**Background**
We supply toys to a chain of large stores, which reopens our price every year. They want a humanoid robot for children of five and up that walks, glides and turns under remote control and repeats a programmed routine. The infrared handset (38 kHz) exists and is supplied separately. We expect to sell 100,000 robots a year.

**Goals**
- It stands 300 mm tall and weighs 500 g with its cells.
- Walking must look like walking: one foot passes at least 20 mm ahead of the other, with both soles flat.
- It glides at 0.15 to 0.3 m/s on fresh cells and doesn't fall when it starts or stops.
- Head and arms are posed by the child. An arm held straight out stays there.
- It has lit eyes and sound, and stores 20 actions.
- It obeys the handset from 3 m, and from up to 45° above when the user stands close.

**Constraints**
- Supply is 3 V from AA cells, which the stores sell beside it.
- It is used indoors on hard floors, with joints and edges up to 1 mm high.
- Toy safety rules apply (EN 71, EN 62115). The cells are reached only with a tool, and the screw stays with its cover. A foot that is held fast must not overheat anything.
- Children swing such toys by one limb. A pull of 10 N, twice its weight, at a fingertip or a sole must break nothing, whichever way it acts.
- The factory price aim is 11 euros, without cells and handset.

# The design

**What has to move, and what it may cost**

Eleven euros decides the layout before any geometry does. A biped that really balances needs at least a driven hip and ankle on each side: four servos, sensors and a bigger supply. I can afford two plain motors. Arms and head are posed by hand anyway, so both motors go to the feet.

Wheels under two rigid legs would glide and turn but never step. So the legs stay passive and hinged, and each foot gets its own drive. Both feet together glide, against each other they turn the robot, and pulsed in turn they push one foot past the other.

**Keeping the soles flat**

Each thigh is 56.5 mm from hip to knee. A link of the same length runs 14 mm behind it, between pins in the pelvis and the shin. That parallelogram keeps the shin upright through the swing. At 14° each way the feet stand 2 × 56.5 × sin 14° = 27 mm apart, against the 20 mm asked. A slot in the inner thigh ends the swing on the upper link pin.

Nothing yet makes one leg go back as the other goes ahead. A 3 mm steel rod across the pelvis does that. It rocks about its middle on the pins of an acetal sleeve, and its ends stand in both thighs 7.5 mm below the hip.

The hip takes the worst of a child's pull: 10 N at the sole, 145 mm down, is 1,450 N mm. A solid moulded stub of 8.2 mm would see 1,450 / 54 = 27 MPa in ABS, in a joint that is also knocked and worn. I run one hardened 5 mm steel shaft through both legs instead: 1,450 / 12.3 = 118 MPa, easy for it. A washer-head M3 screw in each end keeps the thighs from being drawn off.

**The drive in the foot**

A size 130 motor is cheap and fits the shin. I count on 9,500 rpm and 0.7 N mm under load. Three gear stages (8:30, 12:30, 12:26) would give 20:1, and 0.56 m/s on 23 mm wheels, well over the 0.3 m/s allowed. A second 12:30 stage makes it 50.8:1: 187 rpm and 0.23 m/s. With 60 % of the torque reaching the axle, that is 0.7 × 50.8 × 0.6 = 21 N mm, or 1.9 N of push per foot.

The gears are acetal, module 0.5, and the three clusters are one piece used three times. They turn on 2 mm steel pins between two ABS gearbox halves. The axle is headed steel with a 2.5 mm seat for the last gear, so that this gear passes over the knurl meant for the wheel. TPE tyres sit between a flange and a lip and are driven by four keys.

The axle lies 13 mm behind the knee, and a roller 42 mm ahead of the knee carries the rest of the weight. Two skids under each heel, 1 mm off the floor, catch the robot when it rocks back. The sole is 1.5 mm up, so a 1 mm edge reaches the roller. With the roller lifted 1 mm, the skids sink by 20/55 of that and still clear by 0.6 mm. When the wheels have left such an edge, though, the skids pass over it with nothing in hand. They must go up to 1.3 mm before the sole's mould is cut: that leaves 0.3 mm, and lets the robot rock back 3.7° instead of 2.9°.

**Arms that stay put**

The shoulder swings on a toothed acetal wheel with twelve clicks, against a springy acetal strip. Lift and elbow shouldn't click, so they are held by squeezed O-rings. Two dry rings in each elbow press with about 37 N each: 2 × 37 × 0.3 × 4 mm = 89 N mm, against 13 from the forearm's weight. One ring in the shoulder gives 39 × 0.3 × 4 = 47 N mm at the ring alone, against 22. Friction of plain plastic would cost less, but it depends on how tight a screw happens to be. Neck and wrists carry little, so their rings are greased.

Ten newtons at a fingertip, up to 134 mm from the shoulder's outer bearing with the arm lifted, has to be held by two bearings 9.9 mm apart in the trunk: 135 N on the inner one. At the elbow the same pull puts 850 N mm on a stop about 7 mm from the axis, 121 N, which tries to open the upper arm's seam. One screw isn't enough there, so I also bond the ends of the elbow barrel.

**Shells and what they ask**

At 100,000 a year the tools spread thin, and every shell is injection moulded in ABS with walls of 1.5 to 2 mm. Trunk, head and limbs each split into two halves, whose bearings lie in the seam or square to it. The moulds then form these bearings without slides, and most joints are trapped as the shells close. Sole, gearbox, gears, wheels and roller are the same for both feet, which saves tools. The visor is smoked polycarbonate. Eye lenses of pale cyan polycarbonate sit in a black baffle, so that each arc lights alone.

**Power and signals**

Two AA cells in series make the 3 V. They lie in a bay in the back, under a door with one M2.5 screw that a nylon washer keeps in the door. With both motors starting I expect about 2.1 A and only 1.8 V left, 1.4 V on half-used cells. The controller would reset, so it runs from a step-up converter that works down to 0.9 V. Each motor bridge has its own resettable fuse, which holds 0.5 A and trips at 1 A, below the 1.2 A of a blocked motor.

The infrared receiver sits low behind the visor. The lens is centred 1.8 mm behind the baffle's face and 2.7 mm under the window's upper rim, so it sees up to 56° above level.

Motor wires run up through knee and thigh with slack at the pivots. Their plug (5.8 by 4.5 mm) passes a 7.2 by 5.2 mm window in the thigh's hub. The nine wires of eyes and speaker go down the hollow neck, which is 14.4 mm wide inside.

**Putting it together**

Gearboxes come first, then thighs on their hip blocks, then shins closed round both. The legs join over the cross rod, the hip shaft goes through, and the pelvis closes on legs and waist. Lower body, head and arms are laid into the open back with the main board facing the fitter. All plugs go in, and the chest closes over them with four screws.

For service, chest, head and soles unscrew. The thigh panels prise off to reach the hip screws. The bonded elbow can't be reopened; a worn one means a new arm.

**Check against the brief**

- Height 300 mm: met, 299.9 mm at the crown in full stride and 301.5 mm with the feet level.
- Mass 500 g: missed. I estimate about 570 g with cells. The shells are where I would look for the difference. Before release their walls must give up 70 g, and how thin each can be has to be worked out against the 10 N pull.
- Step 20 mm, soles flat: to be tested. The linkage allows 27 mm with flat soles, but how much of it the pulsed feet use depends on their grip.
- Glide 0.15 to 0.3 m/s: to be tested. It is 0.23 m/s at a full 3 V, and less as the cells sag under two motors.
- No fall at start or stop: to be tested with the skids raised, since the robot then leans further back before they catch it. Motion is timed, with no sensor in the legs, so steps will also drift with the cells.
- Edges of 1 mm: to be tested, for the tyres' grip and because the skids just touch a full 1 mm.
- Arms stay out: to be tested, since it rests on assumed ring forces. The rings' margins are two and more. An arm straight ahead hangs on the shoulder's toothed wheel instead, whose nearest clicks lie 15° above and below level, so it may sink to the lower one. The notches must be turned by half a step, to put a click at level. I have no sum for their hold either: the strip's force, once the acetal has crept, must be worked out against the arm's weight.
- Pull of 10 N: to be tested. The hip shaft has plenty in hand. The moulded knee post sees 900 / 49 = 18 MPa, and the elbow seam depends on its bond. The doubtful part is the shoulder axle's tongue, 11 by 3 mm: a bent arm pulled sideways puts 850 / 16.5 = 52 MPa on it, before its screw hole is counted, and acetal yields at about 65 MPa. The tongue, and the 1.4 mm rib that takes the 135 N, must be worked out in full and thickened where they fall short, before their moulds are cut.
- Eyes and sound: to be tested. Four eye lenses and a 28 mm speaker are in place, but the circuits on the boards aren't drawn. The 20 stored actions also need the controller's software.
- Handset at 3 m and 45°: to be tested through the smoked visor.
- 3 V from AA cells: met.
- Cells behind a tool, screw kept: met. The rest of EN 71 and EN 62115: to be tested.
- Blocked foot: to be tested, fuses and motor together. With both feet held, each motor draws only about 1.05 A, hardly more than the fuse's 1 A. On half-used cells that becomes 1.05 × 1.4 / 1.8 = 0.8 A, which may never trip it. The fuses alone won't do, so the controller must also sense each motor's current and cut off a blocked one before any robot is sold.
- Price: not costed. Two motors, hand-posed arms, parts shared between the feet and steel kept to small parts all serve it, but parts, tools and assembly must be added up against the 11 euros before release.

None of the changes I call for is in the model yet: it still has the skids at 1 mm, the shell walls at their full weight and the shoulder's notches, tongue and rib as described above, and it lacks the current sensing for the motors.

design.py (build123d, millimetres) builds the pieces and their assembly, and ends with product, the parts list, where each made piece names the folder of its shop programs. Its other words: bodies: what moves as one, the first standing still; joins: how the copies of a body hold; joints: a tree, each at 0 in the pose drawn; holds_by: the pair that keeps a setting, or hand, or load; stops: copies that meet at the end of a range; loops: pins that close a linkage; couples: gears, screws, belts and cables; rolls: how it runs on the floor; cables: drawn only; order: each copy with the way it comes from, and how far; show: about six seconds of the product at work; along: threaded on before the wire is fixed; bends: pressed aside as the other moves; yearly: how many are made in a year; spec: the ratings, loads, sizes and flows of such a product; drives: what moves each axis; tools: tool points with their payload. Part 1 of 4:

FILE: design.py
"""Xtrem Bots a remote-controlled toy robot that walks and slides on a geared motor in each foot."""
import math
from bisect import bisect
from functools import cache

from build123d import *


# ---- All mouldings
WALL = 1.8
THIN = 1.5
RIB = 1.4
DRAFT = 1
PIN_DRAFT = 0.6
SHUT_OFF = 3  # of windows, where cavity and core meet
HEM_RISE = 1.3  # at the seam: the hems of torso and feet lean, so that the mould shuts off on them
SKIN_DRAFT = 2.5  # of sculpted shells, at the seam
FACE_DRAFT = 2.5  # of the flat faces of round parts that lie in the seam
PLAY = 0.15  # a side, in moulded bearings
CLOSE = 0.06  # a side, in the bearings of gears and of the legs' linkage
FIT = 0.05  # a side, between pieces that are set in each other
LEAD_IN = 0.4
LINE = 0.5  # width of a panel line
LINE_DEEP = 0.2
SECTIONS = 18  # of a sculpted shell
REACH = 45  # past the top of any half shell
ON_FLOOR = (Align.CENTER, Align.CENTER, Align.MIN)

# ---- Tapping screws: thread, length, head, head height, pilot hole, boss
SCREW = (2.6, 8, 4.9, 2.2, 2.05, 5.6)
SMALL_SCREW = (2.2, 6.5, 4.2, 1.8, 1.75, 4.8)
WELL_FLOOR = 1.6
NEST = 1  # how far a boss enters the well opposite
HIP_SCREW = (3, 6, 5.6, 2.4)  # M3 with a collar under its head
HIP_WASHER = (8, 0.6)
RING_CORD = 1.5  # friction rings
RING_GAP = 1.25  # at neck and wrists, which are greased
RING_GROOVE = 1.9
SMALL_RING = 6
NECK_RING = 18
ELBOW_RING, ELBOW_GAP = 8, 1.15  # two run dry in each elbow, 37 N each: 90 N mm at a friction of 0.3, against 13 of the forearm's weight
SHOULDER_CORD, SHOULDER_GAP = 2, 1.5  # one runs dry in each shoulder, 39 N: 70 N mm, against 22 of the arm's weight
NECK_LUG, WRIST_LUG = 7, 6  # widths of the stop lugs
WIRE, WIRE_PITCH, BATTERY_WIRE = 1, 1.15, 1.3  # AWG 26, and AWG 22 from the cells

# ---- Pose
NECK_TURN = -10
STRIDE = 14  # each thigh, from plumb to its stop
LEFT, RIGHT = 1, -1
POSE = {LEFT: dict(swing=15, lift=-13, elbow=38, wrist=-7), RIGHT: dict(swing=-15, lift=-8, elbow=64, wrist=4)}
LIFT_RANGE = (-15, 45)
ARM_OUT = 25  # the lift at which a forearm swings clear of thigh and head
ELBOW_RANGE = (0, 95)
ELBOW_CLEAR = 85  # the bend at which a forearm passes over the thigh
WRIST_RANGE = (-90, 90)
NECK_RANGE = (-90, 90)


def centred(*rows):
    """Rows (place, half width, ...) of a body that is symmetric across."""
    return tuple((at, -half, half, *rest) for at, half, *rest in rows)


# ---- Head. X to the robot's left, Y up from the floor, Z ahead. Rows: height, half width, front, back, fullness front and back
HEAD = centred((232, 7, 6, 6, 0.2, 0.1), (232.8, 19, 17, 15, 0.3, 0.1), (235, 28, 25, 21, 0.4, 0.2), (239, 33.5, 29, 25, 0.5, 0.3), (247, 38, 31, 28, 0.65, 0.4),
               (257, 39.5, 31, 30, 0.75, 0.4), (266, 39.5, 30, 30.5, 0.75, 0.4), (277, 38.5, 28, 29, 0.7, 0.4), (285, 35.5, 25.5, 25.5, 0.6, 0.35), (291, 29.5, 22, 20.5, 0.45, 0.3),
               (295, 21.5, 16.5, 15, 0.3, 0.2), (297.2, 11.5, 9, 8, 0.2, 0.1), (297.8, 3, 2.5, 2.5, 0.2, 0.1))
VISOR = [(0, 243.5, 150), (30, 246, 5), (34, 265, 60), (28.5, 286.5, 5), (0, 291.2, 100)]
VISOR_TABS = [(-9, 9, 242.3, 247), (-9, 9, 287, 291.8)]
BEZEL = [(35.2, 268), (34.5, 252, 28), (31, 243.3, 7), (0, 241, 150)]
HEAD_PLATE = (15, [(11, 294.3), (20.6, 291.8), (23, 296), (11, 300)])  # where it ends, square to the pull; outline
HEAD_MARKS = [(16, [(34.8, 284), (32.5, 287.6), (29.8, 286.5), (32.3, 283)]), (20.6, [(34.2, 248.3), (35.8, 248.3), (37, 252.5), (35.3, 252.5)])]  # on the temple and the cheek
CHIN_SLOTS = (7, 15.5, 23.5)
HEAD_LINES = [[(19.5, 241.6), (19.5, 236.5)], [(17, 293.1), (16.5, 290.3)]]  # on the chin and the brow
EYE = (15.6, 267.3)
EYE_TILT = 4
EYE_HALF = (9.2, 9.6)  # the middle line of an arc
EYE_CORNER = 6
EYE_STROKE = 4
EYE_GAP = 1.5
BAFFLE_FACE = 21.5
BAFFLE_BACK = 8
BAFFLE_HALF = 31
LENS_BACK, LENS_FACE = BAFFLE_FACE - THIN - FIT, 23.5
RECEIVER = (0, 250.5)  # the infrared receiver's lens stands in a window of the baffle, and looks up through the smoked visor to a standing user
RECEIVER_WINDOW = (-10, 10, 247, 253.2)
RECEIVER_FACE = BAFFLE_FACE - THIN - 0.3
RECEIVER_ENDS, RECEIVER_W, RECEIVER_T, RECEIVER_LENS = (-2.3, 4.65), 5, 2.8, 2  # Vishay Minicast case: its ends from the lens, width, thickness, radius of the lens
RECEIVER_LEAD, RECEIVER_PITCH, RECEIVER_BEND = (0.5, 0.6), 2.54, 7.2  # its leads are bent down to the eye board this far from the lens
EYE_BOARD = (-28, 28, 246.5, 283)
EYE_BOARD_SCREWS = [(-21, 251), (21, 251)]
EYE_BOARD_POSTS = [(-23, 270), (23, 270)]
EYE_SOCKET = (0, 260)
BOARD = 1.6
EAR_Y = 264
EAR_SEAT = 36
EAR_R = 19.2
EAR_NECK, EAR_GROOVE, EAR_NOTCHES = 12, 2.3, 8
CROWN = (8, 12, -16)  # half width, front, back
CROWN_TOP = 300
CROWN_STEM = (4, 3)
CROWN_SEAT = 295.6
HEAD_SCREWS = [(way * x, y, level) for x, y, level in ((16.5, 240, 13), (14, 292.4, -1)) for way in (-1, 1)]  # x, y, level of the joint
SPEAKER_AT = (0, 265, -24.5)
SPEAKER_SLOTS = [(0, 22), (4.2, 20), (-4.2, 20), (8.4, 14), (-8.4, 14)]  # height, length
SPEAKER_D, SPEAKER_H, SPEAKER_RIM, SPEAKER_GASKET, SPEAKER_TRAY, SPEAKER_FLOOR, SPEAKER_CUP, SPEAKER_VENT = 28, 5, 2, 0.6, 2.6, 22, 13.5, 2.2
SPEAKER_PADS = (1.35, -(SPEAKER_FLOOR + SPEAKER_CUP) / 4, -SPEAKER_TRAY - 1.3)
NECK_R = NECK_RING / 2 + RING_GAP - PLAY
NECK_BEARING = (228, 231.6)
NECK_FLANGE = 13
COLLAR_R = 19

# ---- Torso, in the head's frame
TORSO = centred((171, 34, 25, 28, 0.55, 0.55), (180, 38.5, 27.5, 28.5, 0.55, 0.55), (192, 44.5, 31, 29, 0.45, 0.6), (202, 47.5, 32, 29, 0.4, 0.6), (212, 47, 30.5, 28, 0.4, 0.6),
                (221, 44.5, 25.5, 25.5, 0.45, 0.55), (227, 40.5, 19, 20.5, 0.5, 0.5), (230, 34.5, 12, 13, 0.5, 0.5), (231, 25, 2.5, 2.5, 0.5, 0.5))
HEM = {1: [(44, 172.5), (30, 175.8, 40), (13, 181.5, 30), (0, 186, 16)], -1: [(44, 172.5), (30, 175.8, 40)]}
SHIELD = [(0, 209.3, 12), (9, 212.8, 3), (11, 224, 1.5)]
BIB = [(23.5, 229), (23.8, 212, 13), (12, 205, 22), (0, 204.6, 25)]
CHEST_VENTS = [[(26.8, 215.3), (32.3, 215.3), (31.3, 223.5), (27.6, 223.5)], [(27.4, 225.5), (30.8, 225.5), (30, 228), (27, 228)]]
CHEST_RIVETS = [(28.3, 180.5), (11.3, 186.3)]
ARMHOLE_BAND = [(33, 236), (34, 222, 30), (39.5, 199, 10), (45, 191.5), (55, 191.5), (55, 236)]
SHOULDER = (62, 221)
SHOULDER_TILT = 15
SOCKET_R = 20.5
SOCKET_DROP = 2.5
SOCKET_FACE = -17  # along the shoulder's axis, from the ball's centre
SOCKET_INSIDE = -20.2
TORSO_SCREWS = [(way * x, y, level) for x, y, level in ((35.6, 190.8, 4.5), (24, 223.8, 3)) for way in (-1, 1)]
HUMP = (-30.5, 30.5, 177.5, 220.3)  # the battery box stands out of the back
DECK = -32.2
BAY = (-28.5, 28.5, 188.5, 218.5)  # for two AA cells (IEC LR6, 14.5 x 50.5)
BAY_FLOOR = -17
BAY_Y = (BAY[2] + BAY[3]) / 2
CELL_D, CELL_L, CELL_PITCH = 14.3, 50.3, 14.8
CELL_Z = BAY_FLOOR - CELL_D / 2 - FIT
CONTACT_T, CONTACT_W, CONTACT_H = 0.3, 13, 15
CONTACT_X = 28.3
BUTTON_D, BUTTON_H = 1.5, 1.2  # for the plus pole; at the minus pole it seats the spring
BUTTON_Y = BAY_FLOOR - CELL_Z
CELL_BASE = CELL_L - CONTACT_X + CONTACT_T + BUTTON_H
SPRING_WIRE, SPRING_D, SPRING_COILS, SPRING_FREE = 0.45, 5, 3, 7.5  # 4.7 N on the longest cell, 2.8 N on the shortest
SPRING_FITTED = CONTACT_X - CONTACT_T - CELL_BASE
LUG_W, LUG_L, LUG_HOLE = 2.5, 4.5, (1.2, 1.3)  # the hole's diameter, and its distance from the end
DOOR_SCREW = (0, 182.7)
DOOR_TAB = 4  # half width
RETAINER = (5, 0.5)  # keeps the screw in the door
MAIN_BOARD = [(-26, 189.5), (30, 189.5), (30, 196), (40.5, 196), (40.5, 211), (30, 211), (30, 219), (-26, 219)]
MAIN_BOARD_Z = -10.9
MAIN_BOARD_SCREWS = [(-20.5, BAY_Y), (23, BAY_Y)]
SOCKETS = {"battery": (-21.2, 194.5), "right motor": (-13.4, 194.5), "left motor": (13.4, 194.5), "speaker": (-19.5, 215.5), "eyes": (0, 215.5)}  # JST XH for the cells, PH for the rest
LEAD_LOOP = 5  # the cells' leads turn over at this level, above their plug, with slack to put it in
SWITCH_AT = (35.8, 203.5)
SWITCH_L, SWITCH_W, SWITCH_H, SWITCH_TRAVEL, SWITCH_LEVER, SWITCH_PITCH = 12.7, 6.9, 8, 4, (4, 3, 4), 4.7

# ---- Waist and pelvis, in the head's frame
WAIST = (32, 23)  # half width and half depth over the ribs
WAIST_BACK = 2
WAIST_VALLEY = 30.6
WAIST_FOOT = 164.1
WAIST_GROOVES = (166.4, 182.6)  # for the pelvis and the torso
WAIST_GROOVE, WAIST_SEAT = 1.7, 2.1  # their widths
WAIST_FLANGE = 34  # above the torso's ribs
WAIST_RIB_ENDS = {1: 15, -1: 6}  # they leave out only the hem's arch and the door's nut
WAIST_RIBS = 4
WAIST_TOP = 186.3
GIRDLE = centred((151, 15, 20, 15, 0.3, 0.3), (154, 20.5, 25.5, 21, 0.3, 0.2), (157, 25.5, 26.5, 24, 0.25, 0.15), (160, 30.5, 26, 26.5, 0.2, 0.15), (162, 34.5, 25.5, 28, 0.15, 0.1),
                 (163.7, 36.5, 24.5, 28.5, 0.1, 0.1), (165.5, 35.5, 23, 28, 0.1, 0.1), (167.5, 32.5, 20.5, 25.5, 0.1, 0.1), (169, 30, 18.5, 23.5, 0.1, 0.1))
GIRDLE_ROOM = centred((152, 13.5, 19, 14.3, 0.3, 0.3), (155, 18.7, 23.6, 19.7, 0.3, 0.2), (158, 23.8, 24.4, 22.5, 0.25, 0.15), (161, 29, 24, 25, 0.18, 0.12), (163.3, 33, 23, 26.3, 0.1, 0.1),
                      (165, 33.6, 21.6, 26.2, 0.1, 0.1), (166.5, 32.5, 20, 25, 0.1, 0.1))
CROTCH = centred((129.8, 16.5, 2.5, 2.5, 0.85), (130.8, 18.5, 11, 13, 0.85), (134, 20.3, 17.5, 20, 0.85), (140, 20.7, 21, 22, 0.85), (148, 20.7, 22, 22.5, 0.85), (158, 20.7, 21.5, 20, 0.85))
BUCKLE = [(0, 156, 6), (20, 162, 30), (28, 166.3, 0.5), (0, 166.9)]
CODPIECE = [(13.5, 137, 4), (17.5, 151.3, 1.5)]
COD_SQUARE = [(7, 141), (11, 141), (11.5, 145.8), (7, 145.8)]
PELVIS_SCREWS = [(-11, 156.3, 9), (11, 156.3, 9)]

# ---- Arm. X outward, Y up the arm, Z ahead; each link from its upper pivot
BALL_R = 17.8
BALL_RIM = (-13, 15)
BALL_SLOT = 8.5
BADGE_R = 8.5
BADGE_SEAT = 16
AXLE_R = 6
AXLE_HOLE = -12
AXLE_FLOOR = AXLE_HOLE - 3.3  # of the ball's bore, which the axle's journal fills
AXLE_TONGUE = (5.5, 1.5, -7.9)  # half width, half thickness, end
DETENT_R, DETENT_NOTCHES, DETENT_DEEP, DETENT_NOSE, DETENT_PRESS = 8.8, 12, 0.6, 1, 0.4
DETENT = (-28.2, -20.6)
JOURNAL_PLAY = 0.1
AXLE_SPIGOT = (4.5, 2.4)  # the second bearing, inboard of the detent wheel: radius, length
STRIP_HALF, STRIP_T, STRIP_W, STRIP_Z = 12.7, 1.15, 7, 9
PIVOT_R, PIVOT_T = 7.5, 3.4  # the upper arm's eye in the ball
LIFT_TAIL = (14, 3, 70)  # a lever on the eye, which ends the lift: length, half width, direction
LIFT_STOP = (11.6, 13.8)  # it meets ribs of both halves of the ball, between these radii
BALL_SCREWS = [(0, 0, -PIVOT_T - SHOULDER_GAP - NEST), (AXLE_HOLE, 0, -AXLE_TONGUE[1] - FIT - NEST)]
ELBOW = (8.5, -34)
ELBOW_R, ELBOW_HALF = 8.8, 11.5
ELBOW_NOTCH = 4  # in the rim of its cap, above and below the axis
ELBOW_RING_AT, ELBOW_PIN = 7.65, 9.5  # from the link's middle plane
BICEP = ((-30.5, 3.5, 13.5, 5, 5, 0.1), (-28.5, 0, 16.8, 8, 8, 0.1), (-25, -2, 18.5, 9.6, 9.6, 0.1), (-21, -2.8, 18, 9.2, 9.2, 0.1), (-16, -3.5, 15.8, 8, 8, 0.15),
         (-11, -3.8, 12, 7, 7, 0.15), (-8, -3, 8.5, 5, 5, 0.1), (-6.6, -0.5, 5, 1.8, 1.8, 0.1))
BICEP_BAND = -24.5
ARM_SCREWS = [(7, -20.5, -1)]
LINK_HALF, LINK_NECK, LINK_HUB = 5.4, 4, 6.9
FOREARM = [(-11, 11, 2), (-30, 25, 41), (-58, 19, 2.5)]  # along, radius, corner radius
FOREARM_RIB, FOREARM_WALL = -21.8, 1.6
CUFF = (-56.8, 15.2)  # floor and radius of the recess for the hand
WRIST_INSIDE = -53.8
WRIST_R = SMALL_RING / 2 + RING_GAP - PLAY
WRIST_FLANGE = 5.5
FOREARM_SCREWS = [(0, -29, 7), (0, -44.5, 7)]
FOREARM_PLATE = [(12, -17.5, 2), (17.5, -30, 1), (8.5, -25.5, 3), (5.5, -22.8, 3)]
FOREARM_BADGES = [[(4.5, -28.8), (3.3, -24.8)], [(0, -38.5), (5.6, -31.2)]]
FOREARM_LINES = (-43.5, -47.5)
FOREARM_SEAMS = [[(17.6, -31), (17.6, -46.9)], [(-17.6, -44.1), (-17.6, -46.9)]]
FOREARM_VENTS = [(16.5, 20.3, -42, -37.5), (16.5, 20.3, -36, -31)]
FOREARM_HATCHES = [(0.4, 11.8, (14, 24, -55.2, -49.8)), (0.8, 7.7, (17, 24, -53.8, -51.2)), (0.6, 7, (-26, -19, -43, -33))]  # height; where it ends, square to the pull; outline

# ---- Hand. X toward the little finger, Y as on the forearm, Z out of the back of the hand
GUARD = centred((-81, 12.6, 7.5, 7.5, 0.55), (-77, 13.6, 10, 10, 0.5), (-71, 14.5, 12.8, 12.8, 0.4), (-64, 14.5, 14, 14, 0.2), (-56, 14.5, 13.8, 13.8, 0.1))
GUARD_ENDS = (-79.5, -57.2)
GUARD_TIP = [(-58.5, 0), (-58.5, -9.5, 1.5), (-61.5, -9.5, 2), (-71, 0)]
PALM_DISC = (12, -59.2, -57)
PALM = [(11.4, -77.5), (11.9, -58.2)]
PALM_TOP, PALM_DEEP = 5.6, 4
HAND_SCREWS = [(0, -68, 2.5)]
FINGER = [(-77.5, 3.4), (-81.2, -0.6), (-82.3, -6)]  # round bones, with a ball at each knuckle
FINGER_TIP, FINGER_PITCH, FINGER_R = -13, 5.7, 2.3
THUMB_AT = (-7.2, -62.4, -7.3)  # its first knuckle
THUMB = [(0, 0), (-4.2, -2.4), (-4.6, -8.9)]
THUMB_POST = (2.4, 2.6, 2)  # screwed into a socket of the palm: half sizes along and across the hand, and the socket's floor

# ---- Leg. X to the rear, Y up, Z outward. The thigh from the hip, the shin from the floor under the knee
HIP = (37.4, -2, 145)
THIGH_L = 56.5
KNEE_Y = HIP[2] - THIGH_L * math.cos(math.radians(STRIDE))
THIGH = ((-55, -21.5, 19, 18.5, 16.5, 0.65), (-42, -22, 21.5, 19.5, 17, 0.65), (-25, -23.5, 23.5, 21, 16.8, 0.65), (-10, -23, 23.5, 21.5, 15.3, 0.65), (0, -21.5, 22, 20.5, 13.8, 0.6),
         (8, -18, 18, 17, 11.3, 0.5), (13, -11.5, 11.5, 11, 7, 0.3), (15.3, -3, 3, 2.5, 2.2, 0.2))
THIGH_HEM = [(-30, -52.5), (-14, -49.7, 10), (-3, -42.9, 10), (9, -42.9, 5), (15, -47.5, 4), (30, -43.5)]
CUFF_HIGH = 4.2
THIGH_SCREWS = [(-8, -18, -3), (-6, -34, -3)]
PANEL = [(-17.3, -44.6, 1), (-18.8, -20, 60), (-16.8, 9, 13), (16.8, 9, 15), (17.5, -22, 20), (10, -37.5, 4), (-4, -37.5, 8)]
PANEL_T = 1.8
PEG_Z, PEG_RIB = 14.5, 2.97  # its ribs are 0.2 larger across than the well
PANEL_CAP = (0, -6, 11, 24.6)
PANEL_VENT = [(-8, -31), (3, -31), (7, -20.5), (-8, -20.5)]
HUB = (-10.3, 19.8, -17.3, 8.3)  # on the thigh's inner side
BLOCK = (-10, 18.2, -11.8, 6.5)  # the hip block in the pelvis
BLOCK_HALF, BLOCK_FLANGE = 21, 2.2
HIP_SHAFT, HIP_THREAD, HIP_BEARING = 5, 7, 14  # one hardened shaft carries both legs: diameter, depth of its threads, the thigh's outer bearing
HIP_DRILL = (2.5, 9)  # for those threads: diameter, depth
HIP_SPIGOT = (8.2, 15, 26)  # the hip block's sleeve round the shaft: diameter, from, to
LINK_PIN = (14, -6)  # from the hip and from the knee
LINK_PIN_D, HIP_PIN_L, KNEE_PIN_L, LINK_PIN_BOSS, LINK_EYE = 4, 30, 28, 7.4, 5
KNEE_POST_D, KNEE_BEARING = 8.2, 3  # the shin's post, and where the thigh's bearings on it begin
KNURL_GRIP = 0.04  # a moulded hole is this much smaller than the pin, whose knurl bites further
ROD_Y, ROD_D, ROD_L = -7.5, 3, 48  # the cross rod
SLEEVE_L, SLEEVE_PIN = 10, 2.6
PLUG_WINDOW = (5.7, 10.9, -1.5, 5.7)  # in the thigh's hub; it passes a two-way JST PH plug, 5.8 x 4.5
WIRE_NOTCH = (0.3, 14.5)  # open to the hip block's top and end: its floor, and where it begins
WIRE_FORK = (-3, 70, -5)  # grips the motor's wires in the shin
KNEE_R, KNEE_TONGUE, KNEE_HALF = 12.5, 7.8, 19
SHIN = ((40, -20, 22, 21.5, 21.5, 0.3), (47, -23.5, 25, 24.8, 24.8, 0.3), (57, -26.6, 27.5, 27.5, 27.5, 0.3), (67, -27.8, 27, 28, 28, 0.3), (76, -27.8, 24.5, 26, 26, 0.3),
        (83, -27.2, 21.5, 23.5, 23.5, (0.35, 0.5)), (91, -26.5, 20, 22.5, 22.5, (0.35, 0.6)))
SHIN_TOP, SHIN_WALL = 88.4, 1.6
FOOT = ((4, -59, 34.5, 28.3, 28.3, (0.85, 0.75)), (17, -59.5, 35, 28.3, 28.3, (0.85, 0.75)), (25, -58.5, 34.5, 27.8, 27.8, (0.8, 0.7)), (32, -54, 32.5, 26.5, 26.5, (0.75, 0.55)),
        (37, -45.5, 30.5, 25.5, 25.5, (0.7, 0.5)), (42, -33, 28, 24.5, 24.5, (0.65, 0.45)), (47, -23, 25, 23.3, 23.3, (0.45, 0.4)), (52, -19, 22, 21, 21, 0.3))
FOOT_HEM = [(-66, 17), (-39, 17), (-36, 14.5), (11, 7), (42, 7)]
STRAP = [(3, 21, 1.5), (-16, 34, 40), (-28, 44), (-29, 48), (-43, 43), (-39.5, 33, 20), (-35, 25, 2)]
STRAP_OVAL = (-33.8, 39)
SKIRT = [(-32, 12, 0), (-30, 19, 2), (8, 13.5, 2), (12.5, 5, 0)]
TOE_PLATE = (-53.5, -45, 15.5)
TOE_LINE = [(-40.5, 15), (-39.5, 27, 15), (-46, 41)]
SHIN_MARK = [(-18, 63), (-9, 62), (-11, 71), (-15, 71.5)]
ANKLE = (8, 38.5, 25.6)
ANKLE_R, ANKLE_POINT = 11, 165
ANKLE_KEY = (0.7, 5.2)  # sets the cap's point: half width, reach
SHIN_SCREWS = [(0, KNEE_Y, 9), (-19, 73.5, 9), (-48.3, 28.7, -1), (25, 27, 8)]
SOLE = ((1.5, -55.5, 31.5, 24.2, 24.2, (0.2, 0.95)), (2.4, -57.7, 33, 25.3, 25.3, (0.3, 0.92)), (5.5, -60.3, 34.2, 26.4, 26.4, (0.56, 0.86)), (10, -61.1, 34.8, 27.4, 27.4, (0.8, 0.84)),
        (19, -61.5, 35.3, 28.6, 28.6, (0.86, 0.84)))  # its heel is square, round the tyres
SOLE_WALL = 2
SOLE_SCREW = (-20, 14.5, 21.5)
TREADS = (-13.5, 0, 13.5)
ROLLER_X, ROLLER_R, ROLLER_L, ROLLER_PIN = -42, 6, 16, 24
COVER_Y, COVER_SCREW = 9, 15
SKID = (24, 33, 9, 1)  # two under each heel catch the robot when it rocks back: from, to, off centre, above the floor

# ---- Foot drive, from the wheel axle. Y runs up the gear train, Z outward
TYRE_R, WHEEL_R, WHEEL_W, WHEEL_FLANGE, TYRE_RIBS = 11.5, 9, 5, 1.1, 24
TYRE_STRETCH = 0.2
WHEEL_LIP = (0.7, 0.8)  # keeps the tyre on: height, width
WHEEL_KEYS = (4, 2.4)  # in the groove, they drive the tyre: count, width
WHEEL_CAP = 1  # the hub's closed end, which stops on the axle
DRIVE_AT = (13, TYRE_R)
DRIVE_TILT = 19
MODULE, SHIFT, BACKLASH, FACE = 0.5, 0.3, 0.1, 2.5
PINION, BIG, SMALL, AXLE_GEAR = 8, 30, 12, 26  # teeth
RATIO = BIG / PINION * (BIG / SMALL) ** 2 * AXLE_GEAR / SMALL
GEAR_Y = [MODULE * (AXLE_GEAR + SMALL + k * (BIG + SMALL)) / 2 for k in range(3)]
MOTOR_Y = GEAR_Y[-1] + MODULE * (BIG + PINION) / 2
GEAR_STEP = FACE + 0.2
GEAR_Z = [4.1 + k * GEAR_STEP for k in range(4)]
END_PLAY = 0.2
SHAFT, GEAR_PIN, AXLE_L, PIN_CHAMFER = 2, 10, 42, 0.25
AXLE_SEAT, AXLE_COLLAR, GEAR_HUB = 2.5, (3.5, 0.8), (5, 4)  # the axle gear passes over the wheel's knurl to a larger seat; diameter and length of collar and hub
HUB_END = GEAR_Z[0] - GEAR_HUB[1]
AXLE_BORE, PINION_BORE = 2.15, 1.95
MOTOR_Z = 6
MOTOR_D, MOTOR_FLATS, MOTOR_BODY, MOTOR_CAP, MOTOR_TABS, MOTOR_SHAFT, MOTOR_BOSS, MOTOR_BOSS_H, MOTOR_TERMINAL = 20.1, 15.1, 25, 5, 3, 9, 6.1, 1.6, 6.6  # size 130
MOTOR_STOP = (9.4, 6.8)  # a tube that bears on the end cap, round the rear bearing and the shaft's end
TAB_RELIEF = (0.8, 1.6, 0.5)  # in the shin's wall, for the motor's front solder tab: half width, half length, gap past its end
CASE = [(9.8, -8.8, 9.7), (9.8, 28, 3), (11.8, 31.5, 3), (11.8, 49.2, 6)]
CASE_FLOOR, CASE_RIM, CASE_WALL = 2.4, 15, 1.3
CASE_EARS = [(-12.5, 27), (12.5, 27)]  # the rear screw lies under the ankle pad, where the shin is deep enough for it
WHEEL_Z = CASE_RIM + THIN + 0.3


# ---- Modelling helpers. A half shell lies with its seam on XY; side is +1 above the seam and -1 below it.

def sin(degrees):
    return math.sin(math.radians(degrees))


def cos(degrees):
    return math.cos(math.radians(degrees))


def tan(degrees):
    return math.tan(math.radians(degrees))


def polar(radius, degrees, about=(0, 0)):
    return about[0] + radius * cos(degrees), about[1] + radius * sin(degrees)


def both(points):
    """The right half of an outline, completed by its mirror image."""
    return [*points, *(point for point in flipped(points) if point[0])]


def flipped(points):
    return [(-x, *rest) for x, *rest in reversed(points)]


def path(points, radius=0, grow=0.0, closed=True):
    """Edges through corners (x, y) or (x, y, radius), set off to the outside (or the right) by grow."""
    spots = [Vector(*p[:2]) for p in points]
    sense = math.copysign(1, sum(a.cross(b).Z for a, b in zip(spots, spots[1:] + spots[:1]))) if closed else 1
    corners = []
    for k, spot in enumerate(spots):
        come, go = (spot - spots[k - 1]).normalized(), (spots[(k + 1) % len(spots)] - spot).normalized()
        if not closed:
            come, go = go if k == 0 else come, come if k == len(spots) - 1 else go
        out = Vector(come.Y + go.Y, -come.X - go.X) * sense / (1 + come.dot(go))
        turn, r = math.atan2(come.cross(go).Z, come.dot(go)), points[k][2] if len(points[k]) > 2 else radius
        r = max(r + grow * sense * math.copysign(1, turn), 0) if r and abs(turn) > 0.01 else 0
        at, run = spot + out * grow, r * math.tan(abs(turn) / 2)
        corners.append((at - come * run, at + (go - come).normalized() * r * (1 / math.cos(turn / 2) - 1) if r else None, at + go * run))
    edges = []
    for k, (start, middle, end) in enumerate(corners):
        if middle is not None:
            edges.append(Edge.make_three_point_arc(start, middle, end))
        if (closed or k < len(corners) - 1) and (corners[(k + 1) % len(corners)][0] - end).length > 1e-5:
            edges.append(Edge.make_line(end, corners[(k + 1) % len(corners)][0]))
    return edges


def outline(points, radius=0, grow=0.0):
    clockwise = sum(a[0] * b[1] - a[1] * b[0] for a, b in zip(points, [*points[1:], points[0]])) < 0
    face = Face(Wire(path(points[::-1] if clockwise else points, radius, grow)))
    return face if face.normal_at().Z > 0 else Face(Wire(path(points if clockwise else points[::-1], radius, grow)))


def stroke(points, radius=0, width=LINE):
    """A narrow band along an open line."""
    left, right = (Wire(path(points, radius, way * width / 2, closed=False)) for way in (-1, 1))
    return Face(Wire([*left.edges(), *right.edges(), Edge.make_line(left @ 0, right @ 0), Edge.make_line(left @ 1, right @ 1)]))


def border(points, radius=0, width=LINE):
    """A narrow band along a closed line."""
    return Face(Wire(path(points, radius, width / 2)), [Wire(path(points, radius, -width / 2))])


def oblong(x0, x1, y0, y1):
    return [(x0, y0), (x1, y0), (x1, y1), (x0, y1)]


def disc(x, y, radius):
    return Face(Wire.make_circle(radius, Plane((x, y, 0))))


def prism(face, z0, z1, draft=0.0):
    """The face as it stands at z0, drawn out to z1; draft narrows it on the way."""
    rise = (0, 0, abs(z1 - z0))
    solid = Solid.extrude_taper(face, rise, draft) if draft else Solid.extrude(face, rise)
    return Pos(0, 0, z0) * (solid if z1 > z0 else solid.mirror(Plane.XY))


def cone(x, y, d, z0, z1, draft=PIN_DRAFT):
    """A round of diameter d at z0 that runs to z1; draft narrows it on the way."""
    at, length = Plane((x, y, z0), x_dir=(0.6, 0.8, 0), z_dir=(0, 0, z1 - z0)), abs(z1 - z0)
    return Solid.make_cone(d / 2, d / 2 - length * tan(draft), length, at) if draft else Solid.make_cylinder(d / 2, length, at)


def funnel(x, y, d, z0, z1):
    """A bore from z0 up to z1, with a lead-in at each end."""
    r, mouth = d / 2, d / 2 + LEAD_IN + 0.1
    return turned([(z0 - 0.1, mouth), (z0 + LEAD_IN, r), (z1 - LEAD_IN, r), (z1 + 0.1, mouth)], Axis((x, y, 0), (0, 0, 1)))


def turned(profile, axis=Axis.Z, inset=0.0):
    """A round body from rising corners (along the axis, radius, corner radius). Where the axis lies in the seam, its flat faces get draft."""
    points, lying = [list(point) for point in profile], abs(axis.direction.Z) < 0.5
    for a, b in zip(points, points[1:]):
        if lying and a[0] == b[0]:
            max(a, b, key=lambda point: point[1])[0] += (b[1] - a[1]) * tan(FACE_DRAFT)
    ends = []
    for (at, radius, *corner), way in ((points[0], -1), (points[-1], 1)):
        domed = lying and radius - sum(corner) > 3
        at += way * domed * (radius - 1) * tan(FACE_DRAFT)
        ends.append([(at, -inset), (at, 1)] if domed else [(at, -inset)])
    across = axis.direction.cross(Vector(0, 0, 1)) if lying else Vector(0.6, 0.8, 0)
    plane = Plane(axis.position, x_dir=axis.direction, z_dir=across.rotate(Axis((0, 0, 0), axis.direction), 80))
    return Solid.revolve(plane * outline([*ends[0], *points, *ends[1][::-1]], grow=-inset), 360, axis)


def far_side(side, level=0.0):
    """All that lies beyond the seam."""
    return Solid.make_box(900, 900, 200, Plane((-450, -450, level - 200 * (side > 0))))


def eased(rows, count):
    """Rows at even steps, on curves that pass through the given ones and never overshoot them."""
    steps = [math.hypot(b[0] - a[0], max(abs(v - u) for u, v in zip(a[1:4], b[1:4]))) for a, b in zip(rows, rows[1:])]
    rates = [[(v - u) / h for u, v in zip(a, b)] for a, b, h in zip(rows, rows[1:], steps)]
    slopes = [rates[0], *([2 * p * q / (p + q) if p * q > 0 else 0 for p, q in zip(a, b)] for a, b in zip(rates, rates[1:])), rates[-1]]
    out = []
    for i in range(count):
        s, k = i * sum(steps) / (count - 1), 0
        while k < len(steps) - 1 and s > steps[k]:
            s, k = s - steps[k], k + 1
        t, h = s / steps[k], steps[k]
        out.append([(1 + 2 * t) * (1 - t) ** 2 * a + t * (1 - t) ** 2 * h * p + t * t * (3 - 2 * t) * b + t * t * (t - 1) * h * q for a, b, p, q in zip(rows[k], rows[k + 1], slopes[k], slopes[k + 1])])
    return out


def set_in(rows, inset):
    """The rows of the surface that lies inset under the given one."""
    lines = []
    for column, way in ((1, -1), (2, 1), (3, 1)):
        ahead = [Vector(b[0] - a[0], b[column] - a[column]).normalized() for a, b in zip(rows[:1] + rows, rows[1:] + rows[-1:])]
        lines.append([(row[0] + inset * way * d.Y, row[column] - inset * way * d.X) for row, d in zip(rows, ahead)])

    def read(line, at):
        k = min(max(bisect([p[0] for p in line], at), 1), len(line) - 1)
        (t0, v0), (t1, v1) = line[k - 1:k + 1]
        return v0 + (v1 - v0) * min(max((at - t0) / (t1 - t0), 0), 1)

    return [(at, read(lines[0], at), read(lines[1], at), high, *row[4:]) for (at, high), row in zip(lines[2], rows)]


def arch(fullness, past):
    """Poles of a half section of unit size, each end from an ellipse (0) to nearly square (1), run on past the seam."""
    left, right = ([r + (s - r) * full for r, s in zip((1, 1 + 0.45j, 0.77 + 0.9j, 0.29 + 1.2j), (1, 1 + 1.015j, 1 + 1.015j, 1 + 1.015j))] for full in fullness)
    poles = right + [-p.conjugate() for p in reversed(left)]
    for t in (1 + past, (1 + 2 * past) / (1 + past)):
        longer = []
        while poles:
            longer.append(poles[0])
            poles = [p + (q - p) * t for p, q in zip(poles, poles[1:])]
        poles = longer[::-1]
    return poles


@cache
def skin(rows, side, inset=0.0):
    """A smooth body through rows (Y, X from, X to, height above the seam, below it, fullness above, below): the half on that side, or all of it for side 0."""
    rows = [(*r[:3], r[3 + (side < 0)], r[-1 if side < 0 else 5]) for r in rows]
    fine = eased([(*r[:4], *(r[4] if isinstance(r[4], tuple) else (r[4], r[4]))) for r in rows], 4 * SECTIONS + 1)
    wires = []
    for y, a, b, high, *full in (set_in(fine, inset) if inset else fine)[::4]:
        half, lean = (b - a) / 2, high * tan(SKIN_DRAFT)
        poles = [((a + b) / 2 + p.real * (half - lean * p.imag), y, (side or 1) * high * p.imag) for p in arch(full, abs(side) * (0.02 + 0.004 * inset))]
        back = [poles[-1], ((a + b) / 2, y, -side * (half + 2 * inset + 4)), poles[0]] if side else [(x, y, -z) for x, y, z in reversed(poles)]
        wires.append(Wire([Edge.make_bezier(*poles), Edge.make_bezier(*back)]))
    return Solid.make_loft(wires)


def half_shell(body, room, side, inside=()):
    """The half of a body on that side, less its room; ribs and bosses stay standing in the room, and may reach past the seam."""
    beyond = far_side(side)
    shell = body.cut(beyond).cut(room.cut(*inside) if inside else room)
    proud = [piece.cut(far_side(-side)) for piece in inside if min(side * corner.Z for corner in piece.vertices()) < -0.01]
    return shell.fuse(*proud) if proud else shell


def raised(body, faces, side, end=REACH):
    """Panels with these outlines that reach up to a larger body. On a steep flank they end at a level, which leaves no feather edge."""
    return [piece for face in faces for piece in prism(face, -0.3 * side, side * end, DRAFT / 1.5).intersect(body).solids()]


def engraved(body, faces, side):
    """Cutters for panel lines that reach down to a smaller body."""
    return Compound([prism(face, -0.3 * side, side * REACH) for face in faces]).cut(body).solids()


def rib(points, end, side, draft=PIN_DRAFT):
    """A rib with this outline at its free end, which grows toward the shell on that side."""
    return prism(outline(points, grow=abs(side * REACH - end) * tan(draft)), side * REACH, end, draft)


def pilot(x, y, screw, z0, z1):
    return cone(x, y, screw[4] + 0.1, z0, z1)


def bosses(joints, side, screw=SCREW):
    return [cone(x, y, screw[5], level, side * REACH, -PIN_DRAFT) - pilot(x, y, screw, level - side / 10, side * (REACH + 1)) for x, y, level in joints]


def wells(joints, side, screw=SCREW):
    return [cone(x, y, screw[5] + 2.6, level - side * NEST, side * REACH, -PIN_DRAFT) for x, y, level in joints]


def well_bores(joints, side, screw=SCREW):
    """What is taken out of the wells: the nest for the boss, the screw's hole, and the room for its head."""
    nest, hole, head = screw[5] / 2 + 0.1, screw[0] / 2 + 0.15, screw[2] / 2 + 0.25
    profile = [(-NEST - 0.5, nest + 0.25), (0, nest), (0, hole), (WELL_FLOOR, hole), (WELL_FLOOR, head), (2 * REACH, head + 2 * REACH * tan(PIN_DRAFT))]
    return [turned(profile, Axis((x, y, level), (0, 0, side))) for x, y, level in joints]


def across(points, x0, x1, radius=0, draft=0.0):
    """A prism along X with corners (Y, Z)."""
    return Plane.YZ * prism(outline(points, radius), x0, x1, draft)


def upright(face, y0, y1, draft=0.0):
    """A prism along Y with an outline in (X, -Z)."""
    return Plane(origin=(0, 0, 0), x_dir=(1, 0, 0), z_dir=(0, 1, 0)) * prism(face, y0, y1, draft)


def other_hand(piece):
    with BuildPart() as mirrored:
        add(piece)
        mirror(about=Plane.YZ, mode=Mode.REPLACE)
    return mirrored.part


# ---- Head

NECK_AXIS = Axis.Y
EAR_AXES = [Axis((0, EAR_Y, 0), (way, 0, 0)) for way in (-1, 1)]


def eye_places():
    """Left and right eye, upper and lower arc."""
    return [Pos(way * EYE[0], EYE[1]) * Rot(0, 0, way * EYE_TILT + turn) for way in (1, -1) for turn in (0, 180)]


def eye_arc(grow=0.0):
    x, y, r = *EYE_HALF, EYE_STROKE / 2
    low, round_end = EYE_GAP / 2, r - 0.01
    return outline(both([(x + r, y + r, EYE_CORNER + r), (x + r, low, round_end), (x - r, low, round_end), (x - r, y - r, EYE_CORNER - r)]), grow=grow)


def neck_stem():
    low, high = NECK_BEARING
    middle, groove = (low + high) / 2, NECK_RING / 2
    return turned([(low - 1.8, NECK_FLANGE), (low - PLAY, NECK_FLANGE), (low - PLAY, NECK_R), (middle - RING_GROOVE / 2, NECK_R), (middle - RING_GROOVE / 2, groove),
                   (middle + RING_GROOVE / 2, groove), (middle + RING_GROOVE / 2, NECK_R), (high + PLAY, NECK_R), (high + PLAY, NECK_FLANGE), (high + 2, NECK_FLANGE)], NECK_AXIS)


def head_openings():
    """Neck bore, ear seats and the crown's slot: all lie in the seam."""
    ears = [turned([(EAR_SEAT - 4, EAR_NECK + FIT), (EAR_SEAT - 0.3, EAR_NECK + FIT), (EAR_SEAT - 0.3, EAR_R + PLAY), (EAR_SEAT + 6, EAR_R + PLAY)], axis) for axis in EAR_AXES]
    x, z = CROWN_STEM
    return [turned([(NECK_BEARING[0] - 4, NECK_RING / 2 - WALL), (NECK_BEARING[1] + 5, NECK_RING / 2 - WALL)], NECK_AXIS), *ears,
            upright(outline(oblong(-x, x, -z, z), 1, FIT), CROWN_SEAT - 1, CROWN_TOP)]


def head_room(side, less=0.0):
    """Flat walls behind the ears take their flanges."""
    ear_walls = [rib(oblong(*sorted((way * (EAR_SEAT - 1.9 + less), way * 50)), 235, 295), -2 * side, side) for way in (-1, 1)]
    return skin(HEAD, side, WALL - less).cut(*ear_walls)


def head_shell(side, inside):
    return half_shell(skin(HEAD, side).fuse(neck_stem()), head_room(side), side, inside).cut(*head_openings())


def head_plates():
    pads = [pad for end, plate in (HEAD_PLATE, *HEAD_MARKS) for pad in raised(skin(HEAD, 1, -0.4), [outline(points, 0.3) for points in (plate, flipped(plate))], 1, end)]
    return Compound(pads).cut(skin(HEAD, 1, 0.8), far_side(1)).solids()


def visor_edge(grow):
    return prism(outline(both(VISOR), grow=grow + 0.15), BAFFLE_BACK + 3, REACH, PIN_DRAFT)


@cache
def make_head_front():
    bezel = [*BEZEL, *flipped(BEZEL)[1:]]
    slots = [Pos(way * x, x * x / 260) * stroke([(-2, 234.2), (-2, 238.8), (2, 238.8), (2, 234.2)], 1.9) for x in CHIN_SLOTS for way in (-1, 1)]
    with BuildPart() as head:
        add(head_shell(1, bosses(HEAD_SCREWS, 1)))
        add(visor_edge(FIT) & skin(HEAD, 1, -1) - skin(HEAD, 1, WALL + 0.6), mode=Mode.SUBTRACT)
        add(engraved(skin(HEAD, 1, LINE_DEEP), [stroke(bezel), *slots, *(stroke(points) for line in HEAD_LINES for points in (line, flipped(line)))], 1), mode=Mode.SUBTRACT)
        add(head_plates())
    return head.part


def speaker_slots():
    x, y, z = SPEAKER_AT
    return [prism(outline(oblong(-length / 2, length / 2, y + up - 1.1, y + up + 1.1), 1.05), z, -REACH) for up, length in SPEAKER_SLOTS]


@cache
def make_head_back():
    x, y, z = SPEAKER_AT
    r = SPEAKER_D / 2
    seat = cone(x, y, SPEAKER_D + 2.8, z + 2, -REACH, -DRAFT) - turned([(-REACH - 1, r - SPEAKER_RIM - 0.3), (z, r - SPEAKER_RIM), (z, r + 0.1), (z + 3, r + 0.2)], Axis((x, y, 0), (0, 0, 1)))
    posts = [cone(px, py, 5.4, BAFFLE_BACK - BOARD - FIT, -REACH, -PIN_DRAFT) - cone(px, py, 3.4, BAFFLE_BACK, -REACH - 1) for px, py in EYE_BOARD_POSTS]
    with BuildPart() as head:
        add(head_shell(-1, [seat, *posts, *wells(HEAD_SCREWS, -1)]))
        add(prism(outline(oblong(-NECK_LUG / 2, NECK_LUG / 2, NECK_BEARING[0] - 2, NECK_BEARING[0] - 0.9)), -NECK_FLANGE + 1.5, -NECK_FLANGE - 2.8))  # stop lug
        add([*well_bores(HEAD_SCREWS, -1), *speaker_slots()], mode=Mode.SUBTRACT)
    return head.part


@cache
def make_visor():
    with BuildPart() as visor:
        add(visor_edge(-FIT) & skin(HEAD, 1))
        add([prism(outline(oblong(*tab), 1), BAFFLE_BACK, REACH) & skin(HEAD, 1, WALL + 0.15) for tab in VISOR_TABS])
        add(visor_room(), mode=Mode.SUBTRACT)
    return visor.part


def visor_room(less=0.0):
    """Behind the pane, and behind its rim."""
    return skin(HEAD, 1, WALL + 1.3 - less).fuse(visor_edge(less - THIN) & skin(HEAD, 1, THIN - less))

def baffle_room(less=0.0):
    return prism(outline(baffle_outline(), grow=less - CASE_WALL), BAFFLE_BACK - 1, BAFFLE_FACE - THIN + less, PIN_DRAFT) & skin(HEAD, 1, WALL + 2.7 - less)


def baffle_outline():
    return both([VISOR[0], (29.8, 246, 4), (BAFFLE_HALF, 256), (BAFFLE_HALF, 274), (28.3, 286.4, 4), VISOR[-1]])


def make_light_baffle():
    low, high, half = RECEIVER[1] + 3.8, VISOR[-1][1] + 2, RIB / 2
    walls = [prism(outline(oblong(-half, half, low, high)), BAFFLE_FACE, BAFFLE_BACK, PIN_DRAFT)]
    walls += [place * prism(outline(oblong(-EYE[0] - 0.3, EYE[0] + 0.3, -half, half)), BAFFLE_FACE, BAFFLE_BACK, PIN_DRAFT) for place in eye_places()[::2]]
    walls += [prism(outline(oblong(-BAFFLE_HALF, BAFFLE_HALF, y - half, y + half)), BAFFLE_FACE, BAFFLE_BACK, PIN_DRAFT) for y in (low, EYE_BOARD[3] - 0.85)]
    walls += [rib([(x - 2.4, y - 2.4, 2.3), (x + 2.4, y - 2.4, 2.3), (x + 2.4, low), (x - 2.4, low)], BAFFLE_BACK, 1) - pilot(x, y, SMALL_SCREW, BAFFLE_BACK - 0.1, REACH) for x, y in EYE_BOARD_SCREWS]
    with BuildPart() as baffle:
        add(prism(outline(baffle_outline()), BAFFLE_BACK, REACH, PIN_DRAFT) & skin(HEAD, 1, WALL + 1.38))
        add(prism(outline(baffle_outline(), grow=-1.3), REACH, BAFFLE_FACE, PIN_DRAFT), mode=Mode.SUBTRACT)
        add(baffle_room().cut(*walls), mode=Mode.SUBTRACT)
        add([place * prism(eye_arc(FIT), BAFFLE_FACE - THIN - 0.5, REACH) for place in eye_places()], mode=Mode.SUBTRACT)
        add(prism(outline(oblong(*RECEIVER_WINDOW), 2), BAFFLE_FACE - THIN - 0.5, BAFFLE_FACE + 0.5), mode=Mode.SUBTRACT)
    return baffle.part


def make_eye_lens():
    x, y = EYE_HALF
    back = LENS_BACK
    with BuildPart() as lens:
        with BuildSketch(Plane.XY.offset(back)):
            add(outline(both([(x, y, EYE_CORNER), (x, EYE_GAP / 2 + EYE_STROKE / 2)])))
        extrude(amount=-1.2)
        add(prism(eye_arc(), back - 1.2, back + 0.01))
        add(prism(eye_arc(), back, LENS_FACE, DRAFT))
        add([cone(way * (x - 3), 4.5, 2.2, back - 1, BAFFLE_BACK + FIT) for way in (-1, 1)])  # legs that stand on the eye board
    return lens.part


def receiver_holes():
    """For its output, ground and supply."""
    return [(RECEIVER[0] + RECEIVER_BEND, RECEIVER[1] + k * RECEIVER_PITCH) for k in (-1, 0, 1)]


def make_receiver():
    (x, y), (top, foot), (thick, wide) = RECEIVER, RECEIVER_ENDS, RECEIVER_LEAD
    middle, tip = RECEIVER_FACE - RECEIVER_T / 2, BAFFLE_BACK - BOARD - 1
    with BuildPart() as receiver:
        add(prism(outline(oblong(x + top, x + foot, y - RECEIVER_W / 2, y + RECEIVER_W / 2)), RECEIVER_FACE - RECEIVER_T, RECEIVER_FACE))
        with Locations((x, y, RECEIVER_FACE)):
            Sphere(RECEIVER_LENS)
        add([upright(stroke([(x + foot - thick, -middle), (bend, -middle), (bend, -tip)], 0.8, thick), row - wide / 2, row + wide / 2) for bend, row in receiver_holes()])
    return receiver.part


def make_eye_board():
    with BuildPart() as board:
        with BuildSketch():
            add(outline(oblong(*EYE_BOARD), 3))
            with Locations(*EYE_BOARD_SCREWS):
                Circle(1.2, mode=Mode.SUBTRACT)
            with Locations(*receiver_holes()):
                Circle(0.45, mode=Mode.SUBTRACT)
        extrude(amount=BOARD)
    return board.part


def make_ear():
    flange, neck = EAR_NECK + 1.2, EAR_NECK
    with BuildPart() as ear:
        with BuildSketch(Plane.XZ):
            add(outline([(0, 7.6), (4, 7.3, 3), (4.8, 5.3), (10, 4.9, 1), (neck - 1.6, 0.5), (neck - 1.5, -3.5), (flange, -3.5), (flange, -EAR_GROOVE), (neck, -EAR_GROOVE), (neck, 0), (EAR_R, 0), (EAR_R - 0.2, 3, 1.2),
                         (14.3, 3.6), (13.4, 6.3, 1.2), (10.6, 6.7), (10.3, 6.3), (9.7, 6.3), (9.4, 6.8), (6.4, 7), (5.6, 9.2, 2), (0, 9.8)]))
        revolve(axis=Axis.Z)
        with BuildSketch(Plane.XY.offset(2.4)), PolarLocations(EAR_R - 1, EAR_NOTCHES, start_angle=180 / EAR_NOTCHES):
            Rectangle(4, 1.4)
        extrude(amount=2, mode=Mode.SUBTRACT)
    return ear.part


def scalp(inset):
    return [skin(HEAD, side, inset) - far_side(side) for side in (1, -1)]


def make_crown():
    half, front, back = CROWN
    x, z = CROWN_STEM
    plan = outline([(-half, -front, 1.5), (half, -front, 1.5), (half - 1.5, -back, 3), (1.5 - half, -back, 3)])
    top = [(CROWN_TOP + 1.1, 0, 48), (CROWN_TOP - 1.2, front + 0.5), (CROWN_TOP + 3, front + 0.5), (CROWN_TOP + 3, back - 0.5), (CROWN_TOP - 3.6, back - 0.5)]
    with BuildPart() as crown:
        add(upright(plan, CROWN_SEAT - 3, CROWN_TOP + 1, 2))
        add([across(top, -half - 1, half + 1), *scalp(-FIT)], mode=Mode.SUBTRACT)
        add([upright(outline(oblong(way * 4.3 - 0.6, way * 4.3 + 0.6, -front - 1, -4)), CROWN_TOP + 1, CROWN_TOP - 1.5, 3) for way in (-1, 1)], mode=Mode.SUBTRACT)
        add(upright(outline(oblong(-x, x, -z, z), 1), CROWN_SEAT, CROWN_TOP - 1))
        add(upright(outline(oblong(1.4 - x, x - 1.4, 1.4 - z, z - 1.4), 0.5), CROWN_SEAT - 1, CROWN_TOP - 2, DRAFT), mode=Mode.SUBTRACT)
    return crown.part


def make_speaker_basket():
    r, floor, rim = SPEAKER_D / 2, SPEAKER_FLOOR / 2, -SPEAKER_GASKET
    mouth = r - SPEAKER_RIM - 0.8
    with BuildPart() as basket:
        with BuildSketch(Plane.XZ):
            Polygon((0, -SPEAKER_TRAY), (floor, -SPEAKER_TRAY), (mouth, rim), (r, rim), (r, rim - 0.5), (mouth + 0.5, rim - 0.5), (floor + 0.4, -SPEAKER_TRAY - 0.5), (SPEAKER_CUP / 2, -SPEAKER_TRAY - 0.5),
                    (SPEAKER_CUP / 2, -SPEAKER_H), (0, -SPEAKER_H), align=None)
        revolve(axis=Axis.Z)
        fillet(basket.edges().group_by(Axis.Z)[0], 0.5)
        with PolarLocations(-SPEAKER_PADS[1], 6):
            Cylinder(SPEAKER_VENT / 2, 2 * SPEAKER_H, mode=Mode.SUBTRACT)
    return basket.part


def make_speaker_cone():
    edge, rim, low = SPEAKER_D / 2 - SPEAKER_RIM, -SPEAKER_GASKET, 0.6 - SPEAKER_TRAY
    film = [(0, low + 1.2), (2.4, low + 0.9), (4.9, low), (edge - 2.8, rim), (edge - 1.8, rim + 0.2), (edge - 0.8, rim), (edge - 0.02, rim)]
    with BuildPart() as diaphragm:
        with BuildSketch(Plane.XZ):
            Polygon(*film, *[(r, z + 0.25) for r, z in reversed(film)], align=None)
        revolve(axis=Axis.Z)
    return diaphragm.part


def make_speaker_gasket():
    with BuildPart() as gasket:
        with BuildSketch():
            Circle(SPEAKER_D / 2)
            Circle(SPEAKER_D / 2 - SPEAKER_RIM, mode=Mode.SUBTRACT)
        extrude(amount=-SPEAKER_GASKET)
    return gasket.part


def make_speaker_terminals():
    x, y, z = SPEAKER_PADS
    with BuildPart() as terminals:
        with Locations((0, y, z + 0.2)):
            Box(5.1, 3.6, 0.6, align=ON_FLOOR)
        with Locations((-x, y, z), (x, y, z)):
            Cylinder(1.1, 0.2, align=ON_FLOOR)  # solder
    return terminals.part


# ---- Torso

SOCKET = Pos(*SHOULDER) * Rot(0, 0, SHOULDER_TILT)  # X along the left shoulder's axis


def paired(solids):
    return [*solids, *(solid.mirror(Plane.YZ) for solid in solids)]


def oval(profile):
    """A body of the waist's section."""
    return Pos(0, 0, -WAIST_BACK) * turned(profile, Axis.Y).transform_geometry(Matrix([[1, 0, 0, 0], [0, 1, 0, 0], [0, 0, WAIST[1] / WAIST[0], 0], [0, 0, 0, 1]]))


def torso_body(side):
    socket = SOCKET * turned([(-31, SOCKET_R + 0.5), (SOCKET_FACE - 0.8, SOCKET_R, 4)], Axis((0, -SOCKET_DROP, 0), (1, 0, 0)))
    collar = turned([(222, COLLAR_R), (NECK_BEARING[1] - 0.45, COLLAR_R, 0.8)], NECK_AXIS)
    band = raised(skin(TORSO, side, -0.8), [outline(points) for points in (ARMHOLE_BAND, flipped(ARMHOLE_BAND))], side)
    return skin(TORSO, side).fuse(*band).fuse(collar, *paired([socket]))


def torso_room(side, less=0.0):
    axis = Axis((0, -SOCKET_DROP, 0), (1, 0, 0))
    socket = SOCKET * turned([(-31, SOCKET_R + 0.5 - WALL + less), (SOCKET_INSIDE - 0.7 + less, SOCKET_R - WALL + less, 2)], axis)
    wall = SOCKET * turned([(-27, SOCKET_R - 3.5), (0, SOCKET_R - 3.5)], axis)
    bearing = prism(outline(oblong(-14, 14, NECK_BEARING[0] - 0.45 + less, 240)), side * REACH, -2 * side, PIN_DRAFT)
    room = skin(TORSO, side, WALL - less).cut(bearing, *paired([wall])).fuse(*paired([socket]))
    if side < 0:
        x0, x1, y0, y1 = HUMP
        room = room.fuse(prism(outline(oblong(x0 + 2, x1 - 2, y0 + WALL - less, BAY_Y), 1), -20, DECK + WALL - less, DRAFT), tab_room())
    return room


def tab_room():
    return prism(outline(oblong(-DOOR_TAB - 0.4, DOOR_TAB + 0.4, HUMP[3] - 0.5, HUMP[3] + 3.2)), -20, DECK - FIT, DRAFT)


def torso_openings(side):
    """Neck and shoulder bearings, and the hem."""
    shoulder = SOCKET * turned([(SOCKET_INSIDE - 1, AXLE_R + JOURNAL_PLAY), (-BALL_R - 0.45, AXLE_R + JOURNAL_PLAY), (-BALL_R + 1.6, 12.5), (-BALL_R + 4, 12.5)], Axis.X)
    neck = turned([(NECK_BEARING[0] - 1, NECK_R + PLAY), (NECK_BEARING[1] + 1, NECK_R + PLAY)], NECK_AXIS)
    hem = [*HEM[side], *(point for point in flipped(HEM[side]) if point[0]), (-44, 165), (44, 165)]
    return [neck, *paired([shoulder]), prism(outline(hem, grow=HEM_RISE - 0.3), -side, side * 31.5, SHUT_OFF)]


def waist_ribs(side):
    y = WAIST_GROOVES[1]
    return [plate.cut(oval([(y - 3, WAIST_VALLEY + PLAY), (y + 3, WAIST_VALLEY + PLAY)])) for plate in paired([rib(oblong(WAIST_RIB_ENDS[side], 44, y - RIB / 2, y + RIB / 2), 0, side)])]


def strip_pocket():
    x0 = DETENT[0]
    return prism(outline(oblong(x0 - 0.1, x0 + STRIP_W + 0.3, -STRIP_HALF - 0.15, STRIP_HALF + 0.15)), STRIP_Z - 2, STRIP_Z + STRIP_T)


def detent_seats():
    """The detent strip spans two seats."""
    x0, x1 = DETENT
    return [SOCKET * (rib(oblong(x0 - 1.3, x1 + 1, *sorted((way * (STRIP_HALF - 1), way * (STRIP_HALF + 1.4)))), STRIP_Z - 0.8, 1) - strip_pocket()) for way in (-1, 1)]


def spigot_bearing(side):
    """A fork in the chest takes the shoulder axle's spigot and its thrust; a prop in the back closes the fork."""
    face, r = DETENT[0] - END_PLAY, AXLE_SPIGOT[0] + JOURNAL_PLAY
    if side < 0:
        return SOCKET * rib(oblong(face - 2, face, -1.5, 1.5), -r, side)
    slot = across([(-r - 0.1, -5), (-r, r, r - 0.2), (r, r, r - 0.2), (r + 0.1, -5)], face - 3, face + 1)
    return SOCKET * (rib(oblong(face - RIB, face, 0.5 - STRIP_HALF, STRIP_HALF - 0.5), -2.5, side) - slot)


@cache
def make_chest():
    neck_stops = paired([rib(oblong(NECK_FLANGE + 0.5, NECK_FLANGE + 3, NECK_BEARING[0] - 2.2, NECK_BEARING[1]), NECK_LUG / 2 + FIT, 1)])
    marks = [border(points, 0.8) for vent in CHEST_VENTS for points in (vent, flipped(vent))]
    marks += [Pos(way * x, y) * Rot(0, 0, -way * 18) * border(oblong(-2, 2, -1, 1), 0.95) for x, y in CHEST_RIVETS for way in (-1, 1)]
    with BuildPart() as chest:
        add(half_shell(torso_body(1).fuse(*raised(skin(TORSO, 1, -1), [outline(both(SHIELD))], 1)), torso_room(1), 1,
                       [*bosses(TORSO_SCREWS, 1), *waist_ribs(1), *paired([*detent_seats(), spigot_bearing(1)]), *neck_stops]))
        add(torso_openings(1), mode=Mode.SUBTRACT)
        add(engraved(skin(TORSO, 1, LINE_DEEP), [stroke([*BIB, *flipped(BIB)[1:]]), *marks], 1), mode=Mode.SUBTRACT)
    return chest.part


def battery_bay(grow=0.0):
    return prism(outline(oblong(*BAY), 0.8, grow), DECK - 3, BAY_FLOOR + grow, PIN_DRAFT)


def switch_pocket(grow=0.0):
    x, y = SWITCH_AT
    floor = MAIN_BOARD_Z - SWITCH_H - THIN - 0.2
    return prism(outline(oblong(x - 4, x + 8, y - 7, y + 7), 2, grow), -REACH + 10, floor + grow, 2)


def contact_ribs():
    """Each contact slides down behind two or three ribs; a web parts the two terminals."""
    x1 = CONTACT_X - 1
    spans = [(BAY[2] - 1, BAY[2] + 2.6), (BAY_Y - 2.6, BAY_Y + 2.6), (BAY[3] - 2.6, BAY[3] + 1)]
    ribs = paired([prism(outline(oblong(x1 - 1.3, x1, *span)), BAY_FLOOR + 0.5, BAY_FLOOR - 10, PIN_DRAFT) for span in spans])
    return [*ribs, prism(outline(oblong(BAY[0] - 1, -x1 + 1, BAY_Y - 0.6, BAY_Y + 0.6)), BAY_FLOOR + 0.5, BAY_FLOOR - 9, PIN_DRAFT),
            prism(outline(oblong(0.5 - x1, x1 - 0.5, BAY_Y - 0.65, BAY_Y + 0.65)), BAY_FLOOR + 0.5, BAY_FLOOR - 3, DRAFT)]
